**Hand rivet press for the workbench**

**Who needs it and why**
- Leather workers, upholsterers and repair shops set rivets, snaps and eyelets and punch their holes. Hammer and hand dies are slow and spoil fasteners.
- They want a small bench press worked by one hand on a handle.

**Volume and cost**
- 3,000 a year
- Works cost: no more than €45, packed

**Must fit**
- Customers' upper dies: 1/4-20 UNC male thread
- Customers' lower dies: 3/8 inch (9.525 mm) plain shank, up to 14 mm long
- Wooden bench, M5 screws

**Performance**
- 250 N on the handle gives at least 1.3 kN at the die
- Survives 4 kN once between steel dies, with no crack or lasting bend
- Reaches at least 95 mm in from the edge of the work
- Opens at least 20 mm, before a lower die is fitted, at every height setting
- Upper tool adjusts by at least 4 mm for dies of different height
- Work lies at least 25 mm above the base, so that bags and cuffs can hang round the die
- Upper and lower tools line up within 0.3 mm
- Handle rises by itself when released
- Supplied with an upper tool that presses finished caps without marking them and backs a hollow punch without blunting it
- Punches holes up to 4 mm; the waste can be cleared without unscrewing the press

**Size and mass**
- Footprint: 250 x 80 mm at most; the handle may swing beyond it in use
- Height with the handle up: 500 mm at most, to stand under a shelf
- Mass: 6 kg at most, for carrying to markets

**Duty and surroundings**
- 200 strokes a day in a dry workshop
- Worn pieces can be changed with hand tools

**Design reasoning**

**What the hand has to do**

The brief asks for 1.3 kN from 250 N, a ratio of 5.2:1 before friction. The opening must be 20 mm with the upper tool at its lowest setting, so with about 5 mm of adjustment I need at least 25 mm of travel. The second load case is 4 kN once, between steel dies.

I choose a single lever with the plunger between pivot and hand. The pivot is 34 mm from the plunger's axis and the centre of the lever's round tip 246.5 mm from the pivot. Near closure that gives 246.5 / 34.2 = 7.2:1, or 1.80 kN before losses. A ratio of 10:1 on the same arm needs a 342 mm lever. Leaning at the same 56 degrees, its tip would stand about 525 mm high, above the shelf limit.

**Which way the handle leans**

The pivot can sit behind the plunger with the handle toward the user, or in front with the handle leaning back over the frame. With the handle forward, the hand pushes down about 212 mm ahead of the plunger. Even if the base grew to the full 250 mm, its nose would be only 82 mm ahead, leaving 250 N x 130 mm = 32.5 N·m to tip the press. Leaning back, the hand ends 45 mm behind the base's rear edge: 11.2 N·m for a push straight down. Two M5 screws 81.5 mm from that edge hold this with 137 N between them, even ignoring the press's weight. The lever also stays out of the space where the work is held. It leans back.

**Pushing the plunger without a link**

A link between lever and plunger would push and pull, but it costs two more pins and their reamed holes. I let a round lobe of 16 mm radius press on the plunger's flat top, and a spring does the lifting. The lobe starts at the plunger's edge and slides inward. Over the last 8 mm of travel it presses within 0.4 mm of the axis, so the heavy part of the stroke is nearly straight. Friction still pushes sideways, so the plunger needs two guides and a hard top.

The plunger is 13.95 mm in 14 mm bores. From the bottom of the lower guide to the top of the upper one is 81.5 mm. At closure the disc's face is 69.5 mm below the lower guide, so play lets it wander by 0.025 + 0.05 x 69.5 / 81.5 = 0.07 mm to each side.

The spring sits round the plunger between the lower guide and a split pin. It is coiled from 1.3 mm music wire and zinc plated; 20 mm outside diameter and seven active coils give 0.64 N/mm. From 78 mm free to 46 mm fitted that is 20 N, rising to 39 N at full stroke. The lever's heel lands on the floor of the slot between the ears and ends the rise.

**The C and its hard corner**

The throat is 107.5 mm deep. I cast the frame in grey iron. Welded plate would avoid a pattern, but every frame would need cutting, welding and straightening before the same boring. At 3,000 a year and €45, the casting wins. It parts on its centre plane with 1.5 degrees of draft and no cores; bores and slots are cut from solid.

The column is 59 mm deep with a 28 mm rim and a 12 mm web, which saves mass where the bending stress is low. At 4 kN the hand supplies 0.6 kN and the pin pulls up on the ears with 3.4 kN. The weakest section is the head across the plunger's bore, 18 mm of iron by 20.5 mm deep: 3.4 kN x 34 mm / 1,260 mm³ = 92 MPa. At the head's root the nominal stress is 68 MPa, but the inside corner there has only a 2 mm radius. I estimate about 230 MPa in its skin, above the roughly 195 MPa this iron bears in such a wall. Grey iron is little sensitive to notches, but that needs proof.

The lever is ductile iron, sand cast flat, because a handle should bend before it snaps. Its shank is about 20 mm deep and 18 mm wide with a recess in each flank. At 4 kN it sees 555 N x 186 mm / 1,060 mm³ = 97 MPa, against a yield of 320 MPa. The pivot pin is 7.95 mm, turned from tempered 42CrMo4 bar. It bends to about 280 MPa, where that steel yields at about 900 MPa.

**Holding other people's dies**

The lower die could drop straight into the base, but then the work would lie almost on it. A slim holder, 14.5 mm across, raises its rim 29.5 mm above the boss. Its shoulder takes the force; an M5 screw through the base's nose only keeps it from lifting, and an M3 screw in its wall does the same for the die. Holder and socket are open right through, so slugs fall into a chute under the base that opens at the side.

The plunger's lower end is tapped 1/4-20 UNC. The standard upper tool is an acetal disc on a hexagon stem with a lock nut. The stem enters the plunger by 13.9 mm and may come out four turns, 5.1 mm, leaving 8.8 mm. The disc is 18.5 mm thick, too heavy a section to mould without voids, so it is turned from rod.

Plunger, pin, stem and holder are all turned from bar. The plunger's top is induction hardened and its outside ground. Nut, screws, split pin and E-clip are bought standard parts.

**Putting it together**

The spring stands between the guides and the plunger slides down through both. With the cross hole facing sideways and the spring held down, the split pin goes in. The lever's tongue drops between the ears, then pin and clip. The holder and its screws follow. Last, disc, stem and nut go on as one group, while a 4 mm bar through the plunger holds it against the spanner.

**Against the brief**

- Force: not shown yet. I estimate about 1.58 kN after friction with the hand at the tip. A lever 15 mm shorter would miss narrowly at mid-grip, with about 1.26 kN at 198 mm from the pivot. Mid-grip is therefore at 213 mm, which gives 1.26 x 213 / 198 = 1.36 kN. That is only 5% to spare on estimated friction, so the lever must be tested at mid-grip too, and with it the return spring, which is left about 1 N in hand.
- 4 kN once: missed by my estimate, with 230 MPa against 195 MPa in the corner under the head. Before release that corner needs a 5 mm radius: if the stress above nominal falls with the root of the radius, its skin sees 68 + (230 - 68) x √(2 / 5) = 170 MPa. How it blends into the window's wall and the rounded edges beside it has to be worked out. So has the stress at the mouth of the plunger's bore, a notch that the 92 MPa leaves out. The plunger can turn, so the split pin's spread legs must be checked for clearance there. I will then proof-load the first frames and inspect the corner under the head, and the lobe for a flat. The model still has the 2 mm radius.
- Reach: met, 107.5 mm.
- Opening: met, 24 to 29 mm over the disc's settings.
- Adjustment: met, 5.1 mm.
- Work above the base: met, 29.5 mm.
- Alignment: to be tested. Guides and socket are bored from opposite sides in one clamping of a turn-over jig. If it holds 0.1 mm, play in the guides, socket and die seat brings the total to about 0.23 mm, before any play in the upper die's thread.
- Handle return: to be tested. A weak spring may give only 17 N, against about 15.9 N needed.
- Soft upper tool: supplied; marking and punch wear to be tested. The stem presses on the acetal with 37 MPa at 1.8 kN, so heavier work takes a steel die.
- Punch waste: met, through a 5 mm hole and the side chute. The force to cut a 4 mm hole isn't shown; it has to be worked out for the thickest leather.
- Dies and bench: met, with a 1/4-20 UNC thread, a 9.6 mm seat 16 mm deep for the 9.525 mm shank of up to 14 mm, and 5.5 mm holes for the M5 screws. Lower shanks of 1/2 inch or 19 mm do not fit.
- Footprint: met, 215.5 x 60 mm. Height: met, 445 mm. Mass: met, 5.0 kg.
- Duty: wear to be tested; the spring is a wear part. Disc, clip, pin, lever and split pin come off with hand tools, which frees plunger and spring.
- Cost: not costed. Castings, machining, bought parts and packing must be priced at 3,000 a year against the €45 before release. The coreless casting, the lobe instead of a link, bar-turned pieces and standard hardware serve it.

There is no stop screw. The work or the tools end the stroke; with no tools fitted, the lobe lands on the head 2.6 mm further down, before the coils close.

design.py (build123d, millimetres) builds the pieces and their assembly, and ends with product, the parts list, where each made piece names the folder of its shop programs. Its other words: bodies: what moves as one, the first standing still; joins: how the copies of a body hold; joints: a tree, each at 0 in the pose drawn; after: joints that move first; holds_by: the pair that keeps a setting, or hand, or load; stops: copies that meet at the end of a range; followers: pushed along until they touch; springs: their two ends; order: each copy with the way it comes from, and how far; show: about six seconds of the product at work; stands: false if it is held, hung or bolted down; mounted: what a wall, door or bench holds; set: formed after fitting; comes_out: pulls right out; yearly: how many are made in a year; spec: the ratings, loads, sizes and flows of such a product.

FILE: design.py
"""Hand rivet press. The plunger's axis is the z axis, and the bench is z = 0."""
from math import asin, atan2, cos, degrees, hypot, radians, sin, sqrt, tan

from build123d import *


# Frame
DRAFT = 1.5
SLOPE = tan(radians(DRAFT))
BASE_REAR, BASE_W, BASE_H, BASE_CORNER = -167.5, 60, 24, 12
BOSS_X, BOSS_R, BOSS_Z = 3, 32, 27.5
BACK_X, THROAT_X, WINDOW_X, GUIDE_X, EAR_X, FRONT_X = -166.5, -107.5, -17.5, 14.5, 19, 48
ARM_Z, GUIDE_Z, BACK_Z, HEAD_Z, TOP_Z, EAR_Z = 126.5, 137, 173.5, 187.5, 209.5, 242
RIM_W, HEAD_W = 28, 32
EDGE_R, FOOT_R, WINDOW_R, SMALL_R = 3, 4.5, 2, 1
FOOT_Z, SPLAY = 10, 20  # the column's front sweeps out into the base
WEB_T = 12
FRAME_OUTLINE = [  # x, z, corner radius
    (BACK_X, FOOT_Z, 0), (THROAT_X + SPLAY, FOOT_Z, 0), (THROAT_X, FOOT_Z + SPLAY, 14),
    (THROAT_X, ARM_Z, 28), (WINDOW_X, ARM_Z, 6),
    (WINDOW_X, HEAD_Z, WINDOW_R), (FRONT_X - 1.5, HEAD_Z, 8), (FRONT_X, EAR_Z, 14), (EAR_X, EAR_Z, 14),
    (EAR_X, TOP_Z, 6), (-39.5, TOP_Z, 8), (-68.5, BACK_Z, 8), (BACK_X, BACK_Z, 93)]
WEB_OUTLINE = [
    (-156, 33, 12), (-117, 33, 12), (-117, 135.5, 37), (-27.5, 135.5, 14),
    (-27.5, 207, 8), (-63.5, 164, 12), (-156, 164, 84)]
BASE_OUTLINE = [  # x, y, corner radius
    (BASE_REAR, 0, 0), (BASE_REAR + (BASE_W / 2 - BASE_CORNER) * SLOPE, BASE_CORNER - BASE_W / 2, BASE_CORNER),
    (BASE_REAR + BASE_CORNER, -BASE_W / 2, EDGE_R), (0, -BASE_W / 2, 0), (0, 0, 0)]
GUIDE_OUTLINE = [
    (-34, 0, 0), (-34, -10, 0), (-20, -HEAD_W / 2, 8), (GUIDE_X - HEAD_W / 2 * SLOPE, -HEAD_W / 2, 9), (GUIDE_X, 0, 0)]
FLARE_OUTLINE = [  # the rim widens into the head
    (BASE_REAR, -HEAD_W, 0), (BASE_W, -HEAD_W, 0), (BASE_W, -HEAD_W / 2, 0),
    (-37, -HEAD_W / 2, 8), (-43, -RIM_W / 2, 8), (BASE_REAR, -RIM_W / 2, 0)]
WEB_DRAFT, WEB_R = 12, 3
FLUTE_X, FLUTE_Z, FLUTE_R, FLUTE_DEPTH = 31, 200, 5, 3
BENCH_X, BENCH_PITCH, BENCH_D = -86, 33, 5.5  # clearance for M5
BORE_D = 14
SPOT_D, SPOT_Z = 24, TOP_Z - 1.5  # spot face on the head, room for the lobe at the end of the stroke
SOCKET_D = 9.6  # takes the 3/8 inch shank of a lower die
CHUTE_W, CHUTE_H = 16, 10  # lets the slugs out at the far side of the base
PIVOT_X, PIVOT_Z, PIVOT_D = 34, 229.5, 8
SLOT_W = 12
BASE_SCREW_D, BASE_SCREW_PITCH, BASE_SCREW_L, BASE_SCREW_Z = 5, 0.8, 30, 22.5
BASE_CLEAR_D, BASE_THREAD_X = BENCH_D, 15  # a clearance hole leads through the nose to the thread

# Lever: x runs from the pivot to the tip, y toward its back
LEVER_EDGE_R, REST = 2, 56
TIP, TIP_R, TIP_ARC, TIP_BLEND_R, TIP_HOLE_D = (246.5, -1), 12, (-168, 247.5), 14, 5
BELLY, TAIL_X, TAIL_Y = (135, 1.5), -18.5, 6.5
LOBE, LOBE_R = (34, -4.8), 16
NECK_X, NECK_Y, NECK_R = 60, -2, 3.5  # the cutter rounds the corners beside the lobe
HEEL_DROP, HEEL_REACH, HEEL_R = 12, 13, 21  # its flat sole lands on the slot's floor and ends the rise
TONGUE_X, TONGUE_Y = 17, -11
TONGUE_W = SLOT_W - 0.3
LEVER_W, LEVER_WEB = 18, 9
RECESS_LINE, RECESS_W = [(59, 8.5), (110.5, 11.5), (162, 11)], 9.5
RELIEF_OUTLINE = [(177, -8, 0), (223, -8, 0), (227, -4, 0), (181, 8.5, 6)]
RECESS_DRAFT, RECESS_R, RELIEF_DRAFT, RELIEF_R = 20, 1.5, 35, 2.5
GRIP_AT, GRIP_LEAN, GRIP_R, GRIP_L = (213, 7), -7, 10.5, 130
LEVER_STOCK = 1.5

# Plunger, spring and tools
PLAY = 0.05
PIN_D, PIN_HEAD_D, PIN_HEAD_H, PIN_CROWN = PIVOT_D - PLAY, 9.5, 2, 1.2
PIN_L, PIN_RELIEF = 36.5, (7.2, 0.6)
PIN_GRIP = HEAD_W + 1.5  # the end float takes up the ears' width as cast
CLIP_D, CLIP_T, CLIP_GAP, CLIP_GROOVE = 12, 0.7, 5.2, (6, 0.75)  # E-clip DIN 6799 6
PLUNGER_D, PLUNGER_L, TOP_CHAMFER, END_CHAMFER = BORE_D - PLAY, 119, 0.5, 1
UNC_D, UNC_PITCH = 6.35, 1.27  # upper die thread 1/4-20 UNC
PLUNGER_TAP, PLUNGER_DRILL = 17, 21
TOMMY_D, TOMMY_MOUTH, TOMMY_AT = 4.2, 5.2, 100  # a 4 mm bar holds the plunger against the lock nut
SPLIT_HOLE_D, SPLIT_D, SPLIT_EYE, SPLIT_L = 2.5, 2.3, 4.6, 22  # ISO 1234 2.5 x 22
SPLIT_AT = 63.5
SPRING_D, SPRING_WIRE, SPRING_COILS = 20, 1.3, 7
SPRING_FREE = 78  # 20 N at rest and 39 N at full stroke
NUT_AF, NUT_H, HEX_LAND = 11.1, 7.1, 0.1  # ASME B18.2.2 thick nut
STEM_AF, STEM_H = 9.525, 9  # 3/8 inch hexagon
STEM_THREAD_L, STUD_D, STUD_PITCH, STUD_L = 21, 5, 0.8, 7.5
STEM_TURNS = 4  # the stem screws out so far to lower the disc
STEM_RELIEF, STUD_RELIEF = (4.7, 2), (3.9, 1.5)  # diameter and width
DISC_D, DISC_H, DISC_TOP_D, DISC_CONE, DISC_EDGE_R = 58, 18.5, 16, 8, 1.5
DISC_FACE_D, DISC_CROWN = 26, 3  # flat working face, relieved toward the rim
DISC_TAP, DISC_DRILL = 8.7, 10  # a thick floor stays behind the working face
HOLDER_D, HOLDER_H, DIE_D, EDGE_BREAK = 14.5, 29.5, SOCKET_D, 0.3
SHANK_D, SHANK_L, DIE_DEPTH, SLUG_D = SOCKET_D - PLAY, 17, 16, 5
SHANK_RELIEF = (8.9, 0.8)
SHANK_GROOVE = (8.9, 5)  # keeps the base screw's burr off the fit
SHANK_GROOVE_Z = BASE_SCREW_Z - BOSS_Z - SHANK_GROOVE[1] / 2
DIE_SCREW_D, DIE_SCREW_PITCH, DIE_SCREW_L, DIE_SCREW_AT, HOLDER_TURN = 3, 0.5, 4, 25, -25

# Heights at rest
LOBE_ARM, LOBE_RISE = hypot(*LOBE), radians(REST) + atan2(LOBE[1], LOBE[0])
LOBE_OVERHANG = PIVOT_X - LOBE_ARM * cos(LOBE_RISE) - (PLUNGER_D / 2 - TOP_CHAMFER)
PLUNGER_TOP = PIVOT_Z + LOBE_ARM * sin(LOBE_RISE) - sqrt(LOBE_R**2 - LOBE_OVERHANG**2)
PLUNGER_Z = PLUNGER_TOP - PLUNGER_L
SLOT_Z = PIVOT_Z - HEEL_DROP
SPRING_L = PLUNGER_Z + SPLIT_AT - SPLIT_D / 2 - GUIDE_Z
DISC_Z = PLUNGER_Z - NUT_H - STEM_H
STROKE = DISC_Z - DISC_H - BOSS_Z - HOLDER_H
SWING = degrees(LOBE_RISE - asin((PLUNGER_TOP - STROKE + LOBE_R - PIVOT_Z) / LOBE_ARM))

UP, DOWN = (Align.CENTER, Align.CENTER, Align.MIN), (Align.CENTER, Align.CENTER, Align.MAX)


def rounded(corners):
    """A polygon from rows of x, y and corner radius."""
    with BuildSketch() as shape:
        Polygon(*[corner[:2] for corner in corners], align=None)
        for x, y, radius in corners:
            if radius:
                fillet(shape.vertices().sort_by_distance((x, y, 0))[0], radius)
    return shape.sketch


def drafted(outline, height, angle):
    """An outline raised from z = 0, its sides leaning in by the angle."""
    with BuildPart() as prism:
        extrude(outline, height, (0, 0, 1))
        draft(prism.faces().filter_by(Plane.XY, reverse=True), Plane.XY, angle)
    return prism.part


def drilled(d, depth):
    """A blind hole down from z = 0, with the drill's 140 degree point."""
    with BuildPart() as hole:
        with BuildSketch(Plane.XZ):
            Polygon((0, 0), (0, -depth - d / 2 * tan(radians(20))), (d / 2, -depth), (d / 2, 0), align=None)
        revolve()
    return hole.part


def half_body():
    """Column, arm and head on the -y side of the parting."""
    with BuildPart() as body:
        add(Plane.XZ * drafted(rounded(FRAME_OUTLINE), HEAD_W / 2, DRAFT))
        extrude(rounded(FLARE_OUTLINE), EAR_Z, (0, 0, 1), mode=Mode.SUBTRACT)
        fillet(body.edges().group_by(Axis.Y)[0].sort_by(Axis.Z)[-1], EDGE_R)
        # Sunk web
        add(Plane.XZ.offset(WEB_T / 2) * drafted(rounded(WEB_OUTLINE), RIM_W / 2, -WEB_DRAFT), mode=Mode.SUBTRACT)
        fillet(body.edges(Select.NEW) + body.edges(Select.LAST).group_by(Axis.Y)[-1], WEB_R)
        # Flute in the head
        with Locations((FLUTE_X, FLUTE_DEPTH - FLUTE_R - HEAD_W / 2, FLUTE_Z)):
            Cylinder(FLUTE_R, FRONT_X, rotation=(0, 90, 90), align=UP, mode=Mode.SUBTRACT)
            Sphere(FLUTE_R, arc_size2=0, rotation=(0, 90, 90), align=DOWN, mode=Mode.SUBTRACT)
    return body.part


def half_guide():
    """The lower guide, which grows out of the rim."""
    with BuildPart() as guide:
        with BuildSketch(mode=Mode.PRIVATE) as side, Locations((0, (ARM_Z + GUIDE_Z) / 2)):
            Rectangle(-THROAT_X, GUIDE_Z - ARM_Z)
        add(Plane.XZ * drafted(side.sketch, HEAD_W, DRAFT))
        extrude(rounded(GUIDE_OUTLINE), TOP_Z, (0, 0, 1), mode=Mode.INTERSECT)
        fillet(guide.edges().filter_by(Axis.X).group_by(Axis.Y)[0], SMALL_R)
    return guide.part


def frame_casting():
    """The frame before drilling: one half is drafted from the parting at y = 0, then mirrored."""
    side = BASE_W / 2
    with BuildPart() as frame:
        # Base, with the column and the boss blended into it
        with BuildSketch(Plane.YZ):
            Polygon((0, 0), (0, BASE_H), (-BASE_W, BASE_H - BASE_W * SLOPE), (-BASE_W, 0), align=None)
        extrude(amount=side - BASE_REAR, both=True)
        add(half_body())
        fillet(frame.edges(Select.NEW).sort_by(Axis.Y)[0], FOOT_R)
        with Locations((BOSS_X, 0, BOSS_Z)):
            Cone(BOSS_R + 10, BOSS_R, 10, 180, rotation=(0, 0, 180), align=(Align.CENTER, Align.MIN, Align.MAX))
        fillet(frame.edges(Select.LAST).filter_by_position(Axis.Y, -BOSS_R - 10, -side), EDGE_R)
        # Round nose and rear corners
        with BuildSketch():
            Rectangle(-3 * BASE_REAR, 3 * BASE_W)
            add(rounded(BASE_OUTLINE), mode=Mode.SUBTRACT)
            Circle(side, mode=Mode.SUBTRACT)
        extrude(amount=2 * BASE_H, mode=Mode.SUBTRACT)
        fillet(frame.edges().filter_by(Axis.X).group_by(Axis.Y)[0].sort_by(Axis.Z)[-1], SMALL_R)
        add(half_guide())
        fillet(frame.edges(Select.NEW).sort_by_distance((WINDOW_X, -RIM_W / 4, GUIDE_Z))[0], WINDOW_R)
        mirror(about=Plane.XZ)
    return frame.part


def make_frame():
    with BuildPart() as frame:
        add(frame_casting())
        # Guides, socket and bench holes
        with Locations((0, 0, ARM_Z - 1)):
            Cylinder(BORE_D / 2, EAR_Z, align=UP, mode=Mode.SUBTRACT)
        Cylinder(SOCKET_D / 2, BOSS_Z, align=UP, mode=Mode.SUBTRACT)
        with Locations((BENCH_X, 0, BASE_H)), GridLocations(0, BENCH_PITCH, 1, 2):
            Hole(BENCH_D / 2)
        # Spot face under the lobe, and the slug chute
        with Locations((0, 0, SPOT_Z)):
            Cylinder(SPOT_D / 2, EAR_Z - SPOT_Z, align=UP, mode=Mode.SUBTRACT)
        with BuildSketch():
            SlotCenterPoint((0, BASE_W / 2), (0, 0), CHUTE_W)
        extrude(amount=CHUTE_H, mode=Mode.SUBTRACT)
        # Slot between the ears, pivot hole and the base screw's thread
        with Locations((PIVOT_X, 0, SLOT_Z)):
            Box(40, SLOT_W, 40, align=UP, mode=Mode.SUBTRACT)
        with Locations(Plane.XZ * Pos(PIVOT_X, PIVOT_Z)):
            Hole(PIVOT_D / 2)
        with Locations(Plane.YZ * Pos(0, BASE_SCREW_Z)):
            Cylinder(BASE_SCREW_D / 2, BASE_W, align=UP, mode=Mode.SUBTRACT)
            with Locations((0, 0, BASE_THREAD_X)):
                Cylinder(BASE_CLEAR_D / 2, BASE_W, align=UP, mode=Mode.SUBTRACT)
    return frame.part


def lever_casting():
    """The lever as cast, with stock round lobe and heel; the parting is z = 0."""
    web = Pos(0, 0, LEVER_WEB / 2)
    with BuildPart() as lever:
        with BuildSketch(mode=Mode.PRIVATE) as outline:
            with BuildLine():
                tip = CenterArc(TIP, TIP_R, *TIP_ARC)
                lobe = CenterArc(LOBE, LOBE_R + LEVER_STOCK, -153, 163)
                back = TangentArc(tip @ 1, (TAIL_X, TAIL_Y), tangent=tip % 1)
                Polyline(back @ 1, (TAIL_X, TONGUE_Y - LEVER_STOCK), lobe @ 0)
                ThreePointArc(lobe @ 1, BELLY, tip @ 0)
            make_face()
            fillet(outline.vertices().filter_by_position(Axis.X, TAIL_X - 1, NECK_X), EDGE_R)
            fillet(outline.vertices().sort_by_distance(tip @ 0)[0], TIP_BLEND_R)
        add(drafted(outline.sketch, LEVER_W / 2, DRAFT))
        fillet(lever.edges().group_by(Axis.Z)[-1], LEVER_EDGE_R)
        # Long recess in the flank
        with BuildSketch(mode=Mode.PRIVATE) as recess:
            SlotArc(Edge.make_three_point_arc(*RECESS_LINE), RECESS_W)
        add(web * drafted(recess.sketch, LEVER_W / 2, -RECESS_DRAFT), mode=Mode.SUBTRACT)
        fillet(lever.edges(Select.LAST).filter_by(Plane.XY), RECESS_R)
        # Finger relief under the grip
        relief = drafted(rounded(RELIEF_OUTLINE), LEVER_W / 2, -RELIEF_DRAFT)
        add(web * relief.fillet(RELIEF_R, relief.edges().group_by(Axis.Z)[0]), mode=Mode.SUBTRACT)
        # Rounded back under the palm
        with BuildSketch(Pos(GRIP_AT) * Rot(0, 0, GRIP_LEAN) * Plane.YZ.location):
            Rectangle(LEVER_W, LEVER_W, align=Align.MIN)
            Circle(GRIP_R, mode=Mode.SUBTRACT)
        extrude(amount=GRIP_L / 2, both=True, mode=Mode.SUBTRACT)
        mirror(about=Plane.XY)
    return lever.part


def cam_profile():
    """What the cutter leaves of the lever: heel, underside of the tongue and lobe."""
    ahead, up = Vector(0, 1).rotate(Axis.Z, 90 - REST), Vector(1, 0).rotate(Axis.Z, 90 - REST)
    toe = ahead * HEEL_REACH - up * HEEL_DROP
    rear, top = toe + ahead * (TONGUE_Y - toe.Y) / ahead.Y, toe + up * 3 * LOBE_R
    with BuildSketch() as profile:
        add(rounded([(toe.X, toe.Y, SMALL_R), (rear.X, TONGUE_Y, HEEL_R), (LOBE[0], TONGUE_Y, 0),
                     (LOBE[0], NECK_Y, 0), (NECK_X, NECK_Y, 0), (NECK_X, top.Y, 0), (top.X, top.Y, 0)]))
        with Locations(Location(LOBE, 90)):
            Circle(LOBE_R)
        fillet([v for v in profile.vertices() if abs(v.distance_to(LOBE) - LOBE_R) < 0.1], NECK_R)
    return profile.sketch


def make_lever():
    with BuildPart() as lever:
        add(lever_casting())
        with BuildSketch():
            Rectangle(2 * NECK_X, 3 * LOBE_R)
            add(cam_profile(), mode=Mode.SUBTRACT)
        extrude(amount=LEVER_W, both=True, mode=Mode.SUBTRACT)
        with Locations(*[(TONGUE_X, 0, way * (TONGUE_W + LEVER_W) / 2) for way in (1, -1)]):
            Box(50, 50, LEVER_W, align=(Align.MAX, Align.CENTER, Align.CENTER), mode=Mode.SUBTRACT)
        Hole(PIVOT_D / 2)
        with Locations(TIP):
            Hole(TIP_HOLE_D / 2)
    return lever.part


def groove(d, width):
    """The ring that a groove takes out of a shaft, up from z = 0."""
    with BuildPart() as ring:
        Cylinder(d, width, align=UP)
        Hole(d / 2)
    return ring.part


def pin_crown():
    return Edge.make_tangent_arc((0, PIN_HEAD_H), (1, 0), (PIN_HEAD_D / 2, PIN_HEAD_H - PIN_CROWN))


def make_pivot_pin():
    with BuildPart() as pin:
        with BuildSketch(Plane.XZ):
            with BuildLine():
                add(crown := pin_crown())
                Polyline(crown @ 1, (PIN_HEAD_D / 2, 0), (0, 0), crown @ 0)
            make_face()
        revolve()
        add(stud(PIN_D, PIN_L, PIN_RELIEF), rotation=(180, 0, 0))
        with Locations((0, 0, -PIN_GRIP)):
            add(groove(*CLIP_GROOVE), rotation=(180, 0, 0), mode=Mode.SUBTRACT)
    return pin.part


def make_plunger():
    with BuildPart() as plunger:
        Cylinder(PLUNGER_D / 2, PLUNGER_L, align=UP)
        chamfer(plunger.edges().sort_by(Axis.Z)[-1], TOP_CHAMFER)
        chamfer(plunger.edges().sort_by(Axis.Z)[0], END_CHAMFER)
        Cylinder(UNC_D / 2, PLUNGER_TAP, align=UP, mode=Mode.SUBTRACT)
        add(drilled(round(UNC_D - UNC_PITCH, 1), PLUNGER_DRILL), rotation=(180, 0, 0), mode=Mode.SUBTRACT)
        with Locations(Plane.YZ * Pos(0, SPLIT_AT)):
            Hole(SPLIT_HOLE_D / 2)
        with PolarLocations(PLUNGER_D / 2, 2), Locations(Plane.YZ * Pos(0, TOMMY_AT)):
            CounterSinkHole(TOMMY_D / 2, TOMMY_MOUTH / 2, counter_sink_angle=90)
    return plunger.part


def make_return_spring():
    with BuildPart() as spring:
        Cylinder(SPRING_D / 2, SPRING_L, align=UP)  # the room that the coils take
        Hole(SPRING_D / 2 - SPRING_WIRE)
    return spring.part


def hexagon(flats, height):
    """A length of hexagon bar with its corners chamfered."""
    with BuildPart() as bar:
        Cylinder(flats / 2 + 1, height, align=UP)
        chamfer(bar.edges().filter_by(GeomType.CIRCLE), 1 + HEX_LAND)
        with BuildSketch():
            RegularPolygon(flats / 2, 6, major_radius=False)
        extrude(amount=height, mode=Mode.INTERSECT)
    return bar.part


def stud(d, length, relief):
    """A turned end up from z = 0, with a relief at its shoulder."""
    neck_d, neck_l = relief
    with BuildPart() as end:
        Cylinder(neck_d / 2, neck_l, align=UP)
        with Locations((0, 0, neck_l)):
            Cylinder(d / 2, length - neck_l, align=UP)
        chamfer(end.edges().sort_by(Axis.Z)[-1], (d - neck_d) / 2)
    return end.part


def make_tool_stem():
    with BuildPart() as stem:
        add(hexagon(STEM_AF, STEM_H))
        add(stud(STUD_D, STUD_L, STUD_RELIEF), rotation=(180, 0, 0))
        with Locations((0, 0, STEM_H)):
            add(stud(UNC_D, STEM_THREAD_L, STEM_RELIEF))
    return stem.part


def disc_section():
    return rounded([(0, 0, 0), (0, -DISC_H, 0), (DISC_FACE_D / 2, -DISC_H, 0), (DISC_D / 2, DISC_CROWN - DISC_H, DISC_EDGE_R),
                    (DISC_D / 2, -DISC_CONE, DISC_EDGE_R), (DISC_TOP_D / 2, 0, 0)])


def make_disc():
    with BuildPart() as disc:
        with BuildSketch(Plane.XZ):
            add(disc_section())
        revolve()
        Hole(STUD_D / 2, DISC_TAP)
        add(drilled(STUD_D - STUD_PITCH, DISC_DRILL), mode=Mode.SUBTRACT)
    return disc.part


def make_die_holder():
    with BuildPart() as holder:
        Cylinder(HOLDER_D / 2, HOLDER_H, align=UP)
        add(stud(SHANK_D, SHANK_L, SHANK_RELIEF), rotation=(180, 0, 0))
        with Locations((0, 0, SHANK_GROOVE_Z)):
            add(groove(*SHANK_GROOVE), mode=Mode.SUBTRACT)
        Hole(SLUG_D / 2)
        with Locations((0, 0, HOLDER_H)):
            add(drilled(DIE_D, DIE_DEPTH), mode=Mode.SUBTRACT)
        chamfer(holder.edges().group_by(Axis.Z)[-1], EDGE_BREAK)
        with Locations(Plane.YZ * Pos(0, DIE_SCREW_AT)):
            Cylinder(DIE_SCREW_D / 2, HOLDER_D, align=UP, mode=Mode.SUBTRACT)
    return holder.part


def make_lock_nut():
    with BuildPart() as nut:
        add(hexagon(NUT_AF, NUT_H))
        Hole(UNC_D / 2)
    return nut.part


def make_split_pin():
    """Along x, with its eye lying flat and its legs spread beyond the plunger."""
    with BuildPart() as pin:
        Cylinder(SPLIT_D / 2, BORE_D + 3, rotation=(0, 90, 0))  # two half-round wires as one
        with Locations((-(BORE_D + SPLIT_EYE + 1) / 2, 0)):
            Torus(SPLIT_EYE / 2 - 1, 1)
        for way in (1, -1):
            with BuildSketch(Pos(BORE_D / 2 + 1, 0) * Rot(0, 0, 25 * way) * Plane.YZ.location):
                Circle(SPLIT_D / 2 - 0.05)
                split(bisect_by=Plane.YZ, keep=Keep.TOP if way > 0 else Keep.BOTTOM)
            extrude(amount=SPLIT_L - BORE_D - 0.5 + way / 2)
    return pin.part


def make_pivot_clip():
    """Open toward +x; its three teeth are one ring"""
    with BuildPart() as clip:
        with BuildSketch():
            Circle(CLIP_D / 2)
            Circle(CLIP_GROOVE[0] / 2, mode=Mode.SUBTRACT)
            Rectangle(CLIP_D, CLIP_GAP, align=(Align.MIN, Align.CENTER), mode=Mode.SUBTRACT)
        extrude(amount=CLIP_T)
    return clip.part


def pan_screw(d, length, head_d, head_h):
    """ISO 7045; the cross recess is two slots"""
    with BuildPart() as screw:
        Cylinder(head_d / 2, head_h, align=UP)
        fillet(screw.edges().sort_by(Axis.Z)[-1], head_h / 2)
        Cylinder(d / 2, length, align=DOWN)
        chamfer(screw.edges().sort_by(Axis.Z)[0], 0.12 * d)
        with Locations((0, 0, head_h)), PolarLocations(0, 2, angular_range=180):
            Box(d, d / 5, head_h, mode=Mode.SUBTRACT)
    return screw.part

def make_base_screw():
    return pan_screw(BASE_SCREW_D, BASE_SCREW_L, 9.5, 3.7)


def make_holder_screw():
    return pan_screw(DIE_SCREW_D, DIE_SCREW_L, 5.6, 2.4)

if __name__ == "__main__":
    pivot = Pos(PIVOT_X, 0, PIVOT_Z) * Rot(-90, 0, 180 + REST)
    ear = Pos(PIVOT_X, -HEAD_W / 2, PIVOT_Z) * Rot(90, 0, -90)
    seat = Pos(0, 0, BOSS_Z) * Rot(0, 0, HOLDER_TURN)
    assembly = Compound(children=[
        Location() * make_frame(),  # Frame-1
        pivot * make_lever(),  # Lever-1
        ear * make_pivot_pin(),  # Pivot pin-1
        ear * Location((0, 0, -PIN_GRIP - CLIP_T)) * make_pivot_clip(),  # Pivot clip-1
        Location((0, 0, PLUNGER_Z)) * make_plunger(),  # Plunger-1
        Location((0, 0, GUIDE_Z)) * make_return_spring(),  # Return spring-1
        Location((0, 0, PLUNGER_Z + SPLIT_AT)) * make_split_pin(),  # Split pin-1
        Location((0, 0, PLUNGER_Z - NUT_H), (0, 0, 18)) * make_lock_nut(),  # Lock nut-1
        Location((0, 0, DISC_Z), (0, 0, 18)) * make_tool_stem(),  # Tool stem-1
        Location((0, 0, DISC_Z)) * make_disc(),  # Disc-1
        seat * make_die_holder(),  # Die holder-1
        seat * Location((DIE_D / 2 + DIE_SCREW_L, 0, DIE_SCREW_AT), (0, 90, 0)) * make_holder_screw(),  # Holder screw-1
        Location((SHANK_GROOVE[0] / 2 + BASE_SCREW_L, 0, BASE_SCREW_Z), (0, 90, 0)) * make_base_screw(),  # Base screw-1
    ])


def thread(male, d, pitch, start, end):
    return {"male": male, "d": d, "pitch": pitch, "from": [0, 0, start], "to": [0, 0, end]}


PAINT = "#14243c paint"
DIE_SCREW_AXIS = [cos(radians(HOLDER_TURN)), sin(radians(HOLDER_TURN)), 0]
product = {
    "name": "Hand rivet press",
    "yearly": 3000,
    "pieces": {
        "Frame": {"folder": "frame", "material": "cast iron", "finish": PAINT},  # EN-GJL-250
        "Lever": {"folder": "lever", "material": "ductile iron", "finish": PAINT},  # EN-GJS-500-7
        "Pivot pin": {"folder": "pivot_pin", "material": "alloy steel 42CrMo4", "finish": "steel"},
        "Plunger": {"folder": "plunger", "material": "steel C45", "finish": "steel",
                    "threads": [thread(False, UNC_D, UNC_PITCH, 0, PLUNGER_TAP)]},
        "Return spring": {"folder": "return_spring", "material": "spring steel", "finish": "zinc steel"},  # music wire
        "Tool stem": {"folder": "tool_stem", "material": "free-cutting steel 11SMnPb30", "finish": "zinc steel",
                      "threads": [thread(True, UNC_D, UNC_PITCH, STEM_H + STEM_RELIEF[1], STEM_H + STEM_THREAD_L),
                                  thread(True, STUD_D, STUD_PITCH, -STUD_RELIEF[1], -STUD_L)]},
        "Disc": {"folder": "disc", "material": "acetal (POM)", "finish": "#d8d8cf plastic",
                 "threads": [thread(False, STUD_D, STUD_PITCH, 0, -DISC_TAP)]},
        "Die holder": {"folder": "die_holder", "material": "free-cutting steel 11SMnPb30", "finish": "zinc steel"},
        "Lock nut": {"bought": "hex thick nut 1/4-20 UNC, ASME B18.2.2", "material": "steel", "finish": "zinc steel",
                     "threads": [thread(False, UNC_D, UNC_PITCH, 0, NUT_H)]},
        "Split pin": {"bought": "split pin ISO 1234 2.5 x 22", "material": "steel", "finish": "zinc steel", "set": True},
        "Pivot clip": {"bought": f"DIN6799 {CLIP_GROOVE[0]}", "finish": "blackened steel"},
        "Base screw": {"bought": f"ISO7045 M{BASE_SCREW_D}x{BASE_SCREW_L}", "finish": "zinc steel"},
        "Holder screw": {"bought": f"ISO7045 M{DIE_SCREW_D}x{DIE_SCREW_L}", "finish": "zinc steel"},
    },
    "bodies": {"frame": ["Frame-1"], "lever": ["Lever-1"], "plunger": ["Plunger-1", "Split pin-1"],
               "tool": ["Tool stem-1", "Disc-1"], "nut": ["Lock nut-1"], "die screw": ["Holder screw-1"]},
    # The holder lifts out once the base screw is slackened; both stand clamped in the frame
    "joins": [["Pivot clip-1", "Pivot pin-1", "snap"]],
    "joints": [
        {"name": "lever", "type": "hinge", "on": "frame", "moves": "lever", "at": [PIVOT_X, 0, PIVOT_Z],
         "axis": [0, -1, 0], "range": [0, SWING]},
        # The round plunger is also free to turn in its guides
        {"name": "plunger", "type": "slide", "on": "frame", "moves": "plunger", "at": [0, 0, TOP_Z],
         "axis": [0, 0, -1], "range": [0, STROKE]},
        # The first turns set the disc's height; further on, the stem comes out for a change of tool.
        {"name": "disc height", "type": "screw", "on": "plunger", "moves": "tool", "at": [0, 0, PLUNGER_Z],
         "axis": [0, 0, -1], "pitch": UNC_PITCH, "range": [0, 360 * round(STEM_THREAD_L / UNC_PITCH)],
         "comes_out": True, "holds_by": ["Lock nut-1", "Plunger-1"]},
        {"name": "lock nut", "type": "screw", "on": "tool", "moves": "nut", "at": [0, 0, PLUNGER_Z],
         "axis": [0, 0, 1], "pitch": UNC_PITCH, "range": [0, 360 * STEM_TURNS], "after": {"disc height": 360 * STEM_TURNS}},
        # A die's shank stops this screw within a quarter turn; in the empty holder it runs on until its head seats.
        {"name": "die screw", "type": "screw", "on": "frame", "moves": "die screw", "at": [0, 0, BOSS_Z + DIE_SCREW_AT],
         "axis": [-a for a in DIE_SCREW_AXIS], "pitch": DIE_SCREW_PITCH,
         "range": [0, 360 * (DIE_SCREW_L - (HOLDER_D - DIE_D) / 2) / DIE_SCREW_PITCH]},
    ],
    "followers": [{"joint": "plunger", "between": ["Plunger-1", "Lever-1"], "toward": -1}],
    "stops": [{"joint": "lever", "at": 0, "between": ["Lever-1", "Frame-1"]},
              {"joint": "plunger", "at": STROKE, "between": ["Disc-1", "Die holder-1"]}],
    "springs": [{"copy": "Return spring-1", "from": ["frame", [0, 0, GUIDE_Z]], "to": ["plunger", [0, 0, GUIDE_Z + SPRING_L]]}],
    "order": [
        {"put": ["Frame-1"]},
        {"put": ["Return spring-1"], "from": [0, -1, 0], "travel": 40},  # squeezed by hand until the split pin is in
        {"put": ["Plunger-1"], "from": [0, 0, 1], "travel": 130},
        # The plunger is turned a quarter round for this, so that the pin clears the window's wall
        {"put": ["Split pin-1"], "from": [-1, 0, 0], "travel": 25},
        {"put": ["Lever-1"], "from": [0, 0, 1], "travel": 40},
        {"put": ["Pivot pin-1"], "from": [0, -1, 0], "travel": 45},
        {"put": ["Pivot clip-1"], "from": [0, 0, 1], "travel": 20},
        {"put": ["Die holder-1"], "from": [0, 0, 1], "travel": 30},
        {"put": ["Base screw-1"], "from": [1, 0, 0], "travel": 35},
        {"put": ["Holder screw-1"], "from": DIE_SCREW_AXIS, "travel": 15},
        {"group": "upper tool", "steps": [
            {"put": ["Tool stem-1"]},
            {"put": ["Disc-1"], "from": [0, 0, -1], "travel": 20},
            {"put": ["Lock nut-1"], "from": [0, 0, 1], "travel": 30}]},
        {"put": ["@upper tool"], "from": [0, 0, -1], "travel": 20},
    ],
    "show": [{"move": {"lever": SWING}, "seconds": 1.8}, {"move": {"lever": 0}, "seconds": 1.2},
             {"move": {"lever": SWING}, "seconds": 1.8}, {"move": {"lever": 0}, "seconds": 1.2}],
    "stands": False,
    "mounted": ["Frame-1"],
    "spec": {"size": [215, 60, 445], "grams": 5000, "mates": [["Plunger-1", "1/4-20"]],
             "work": [{"drive": "lever", "by": "arm", "out": "plunger", "travel": 29, "newtons": 1300}],
             "loads": [{"joint": "lever", "newtons": 250}]},
}
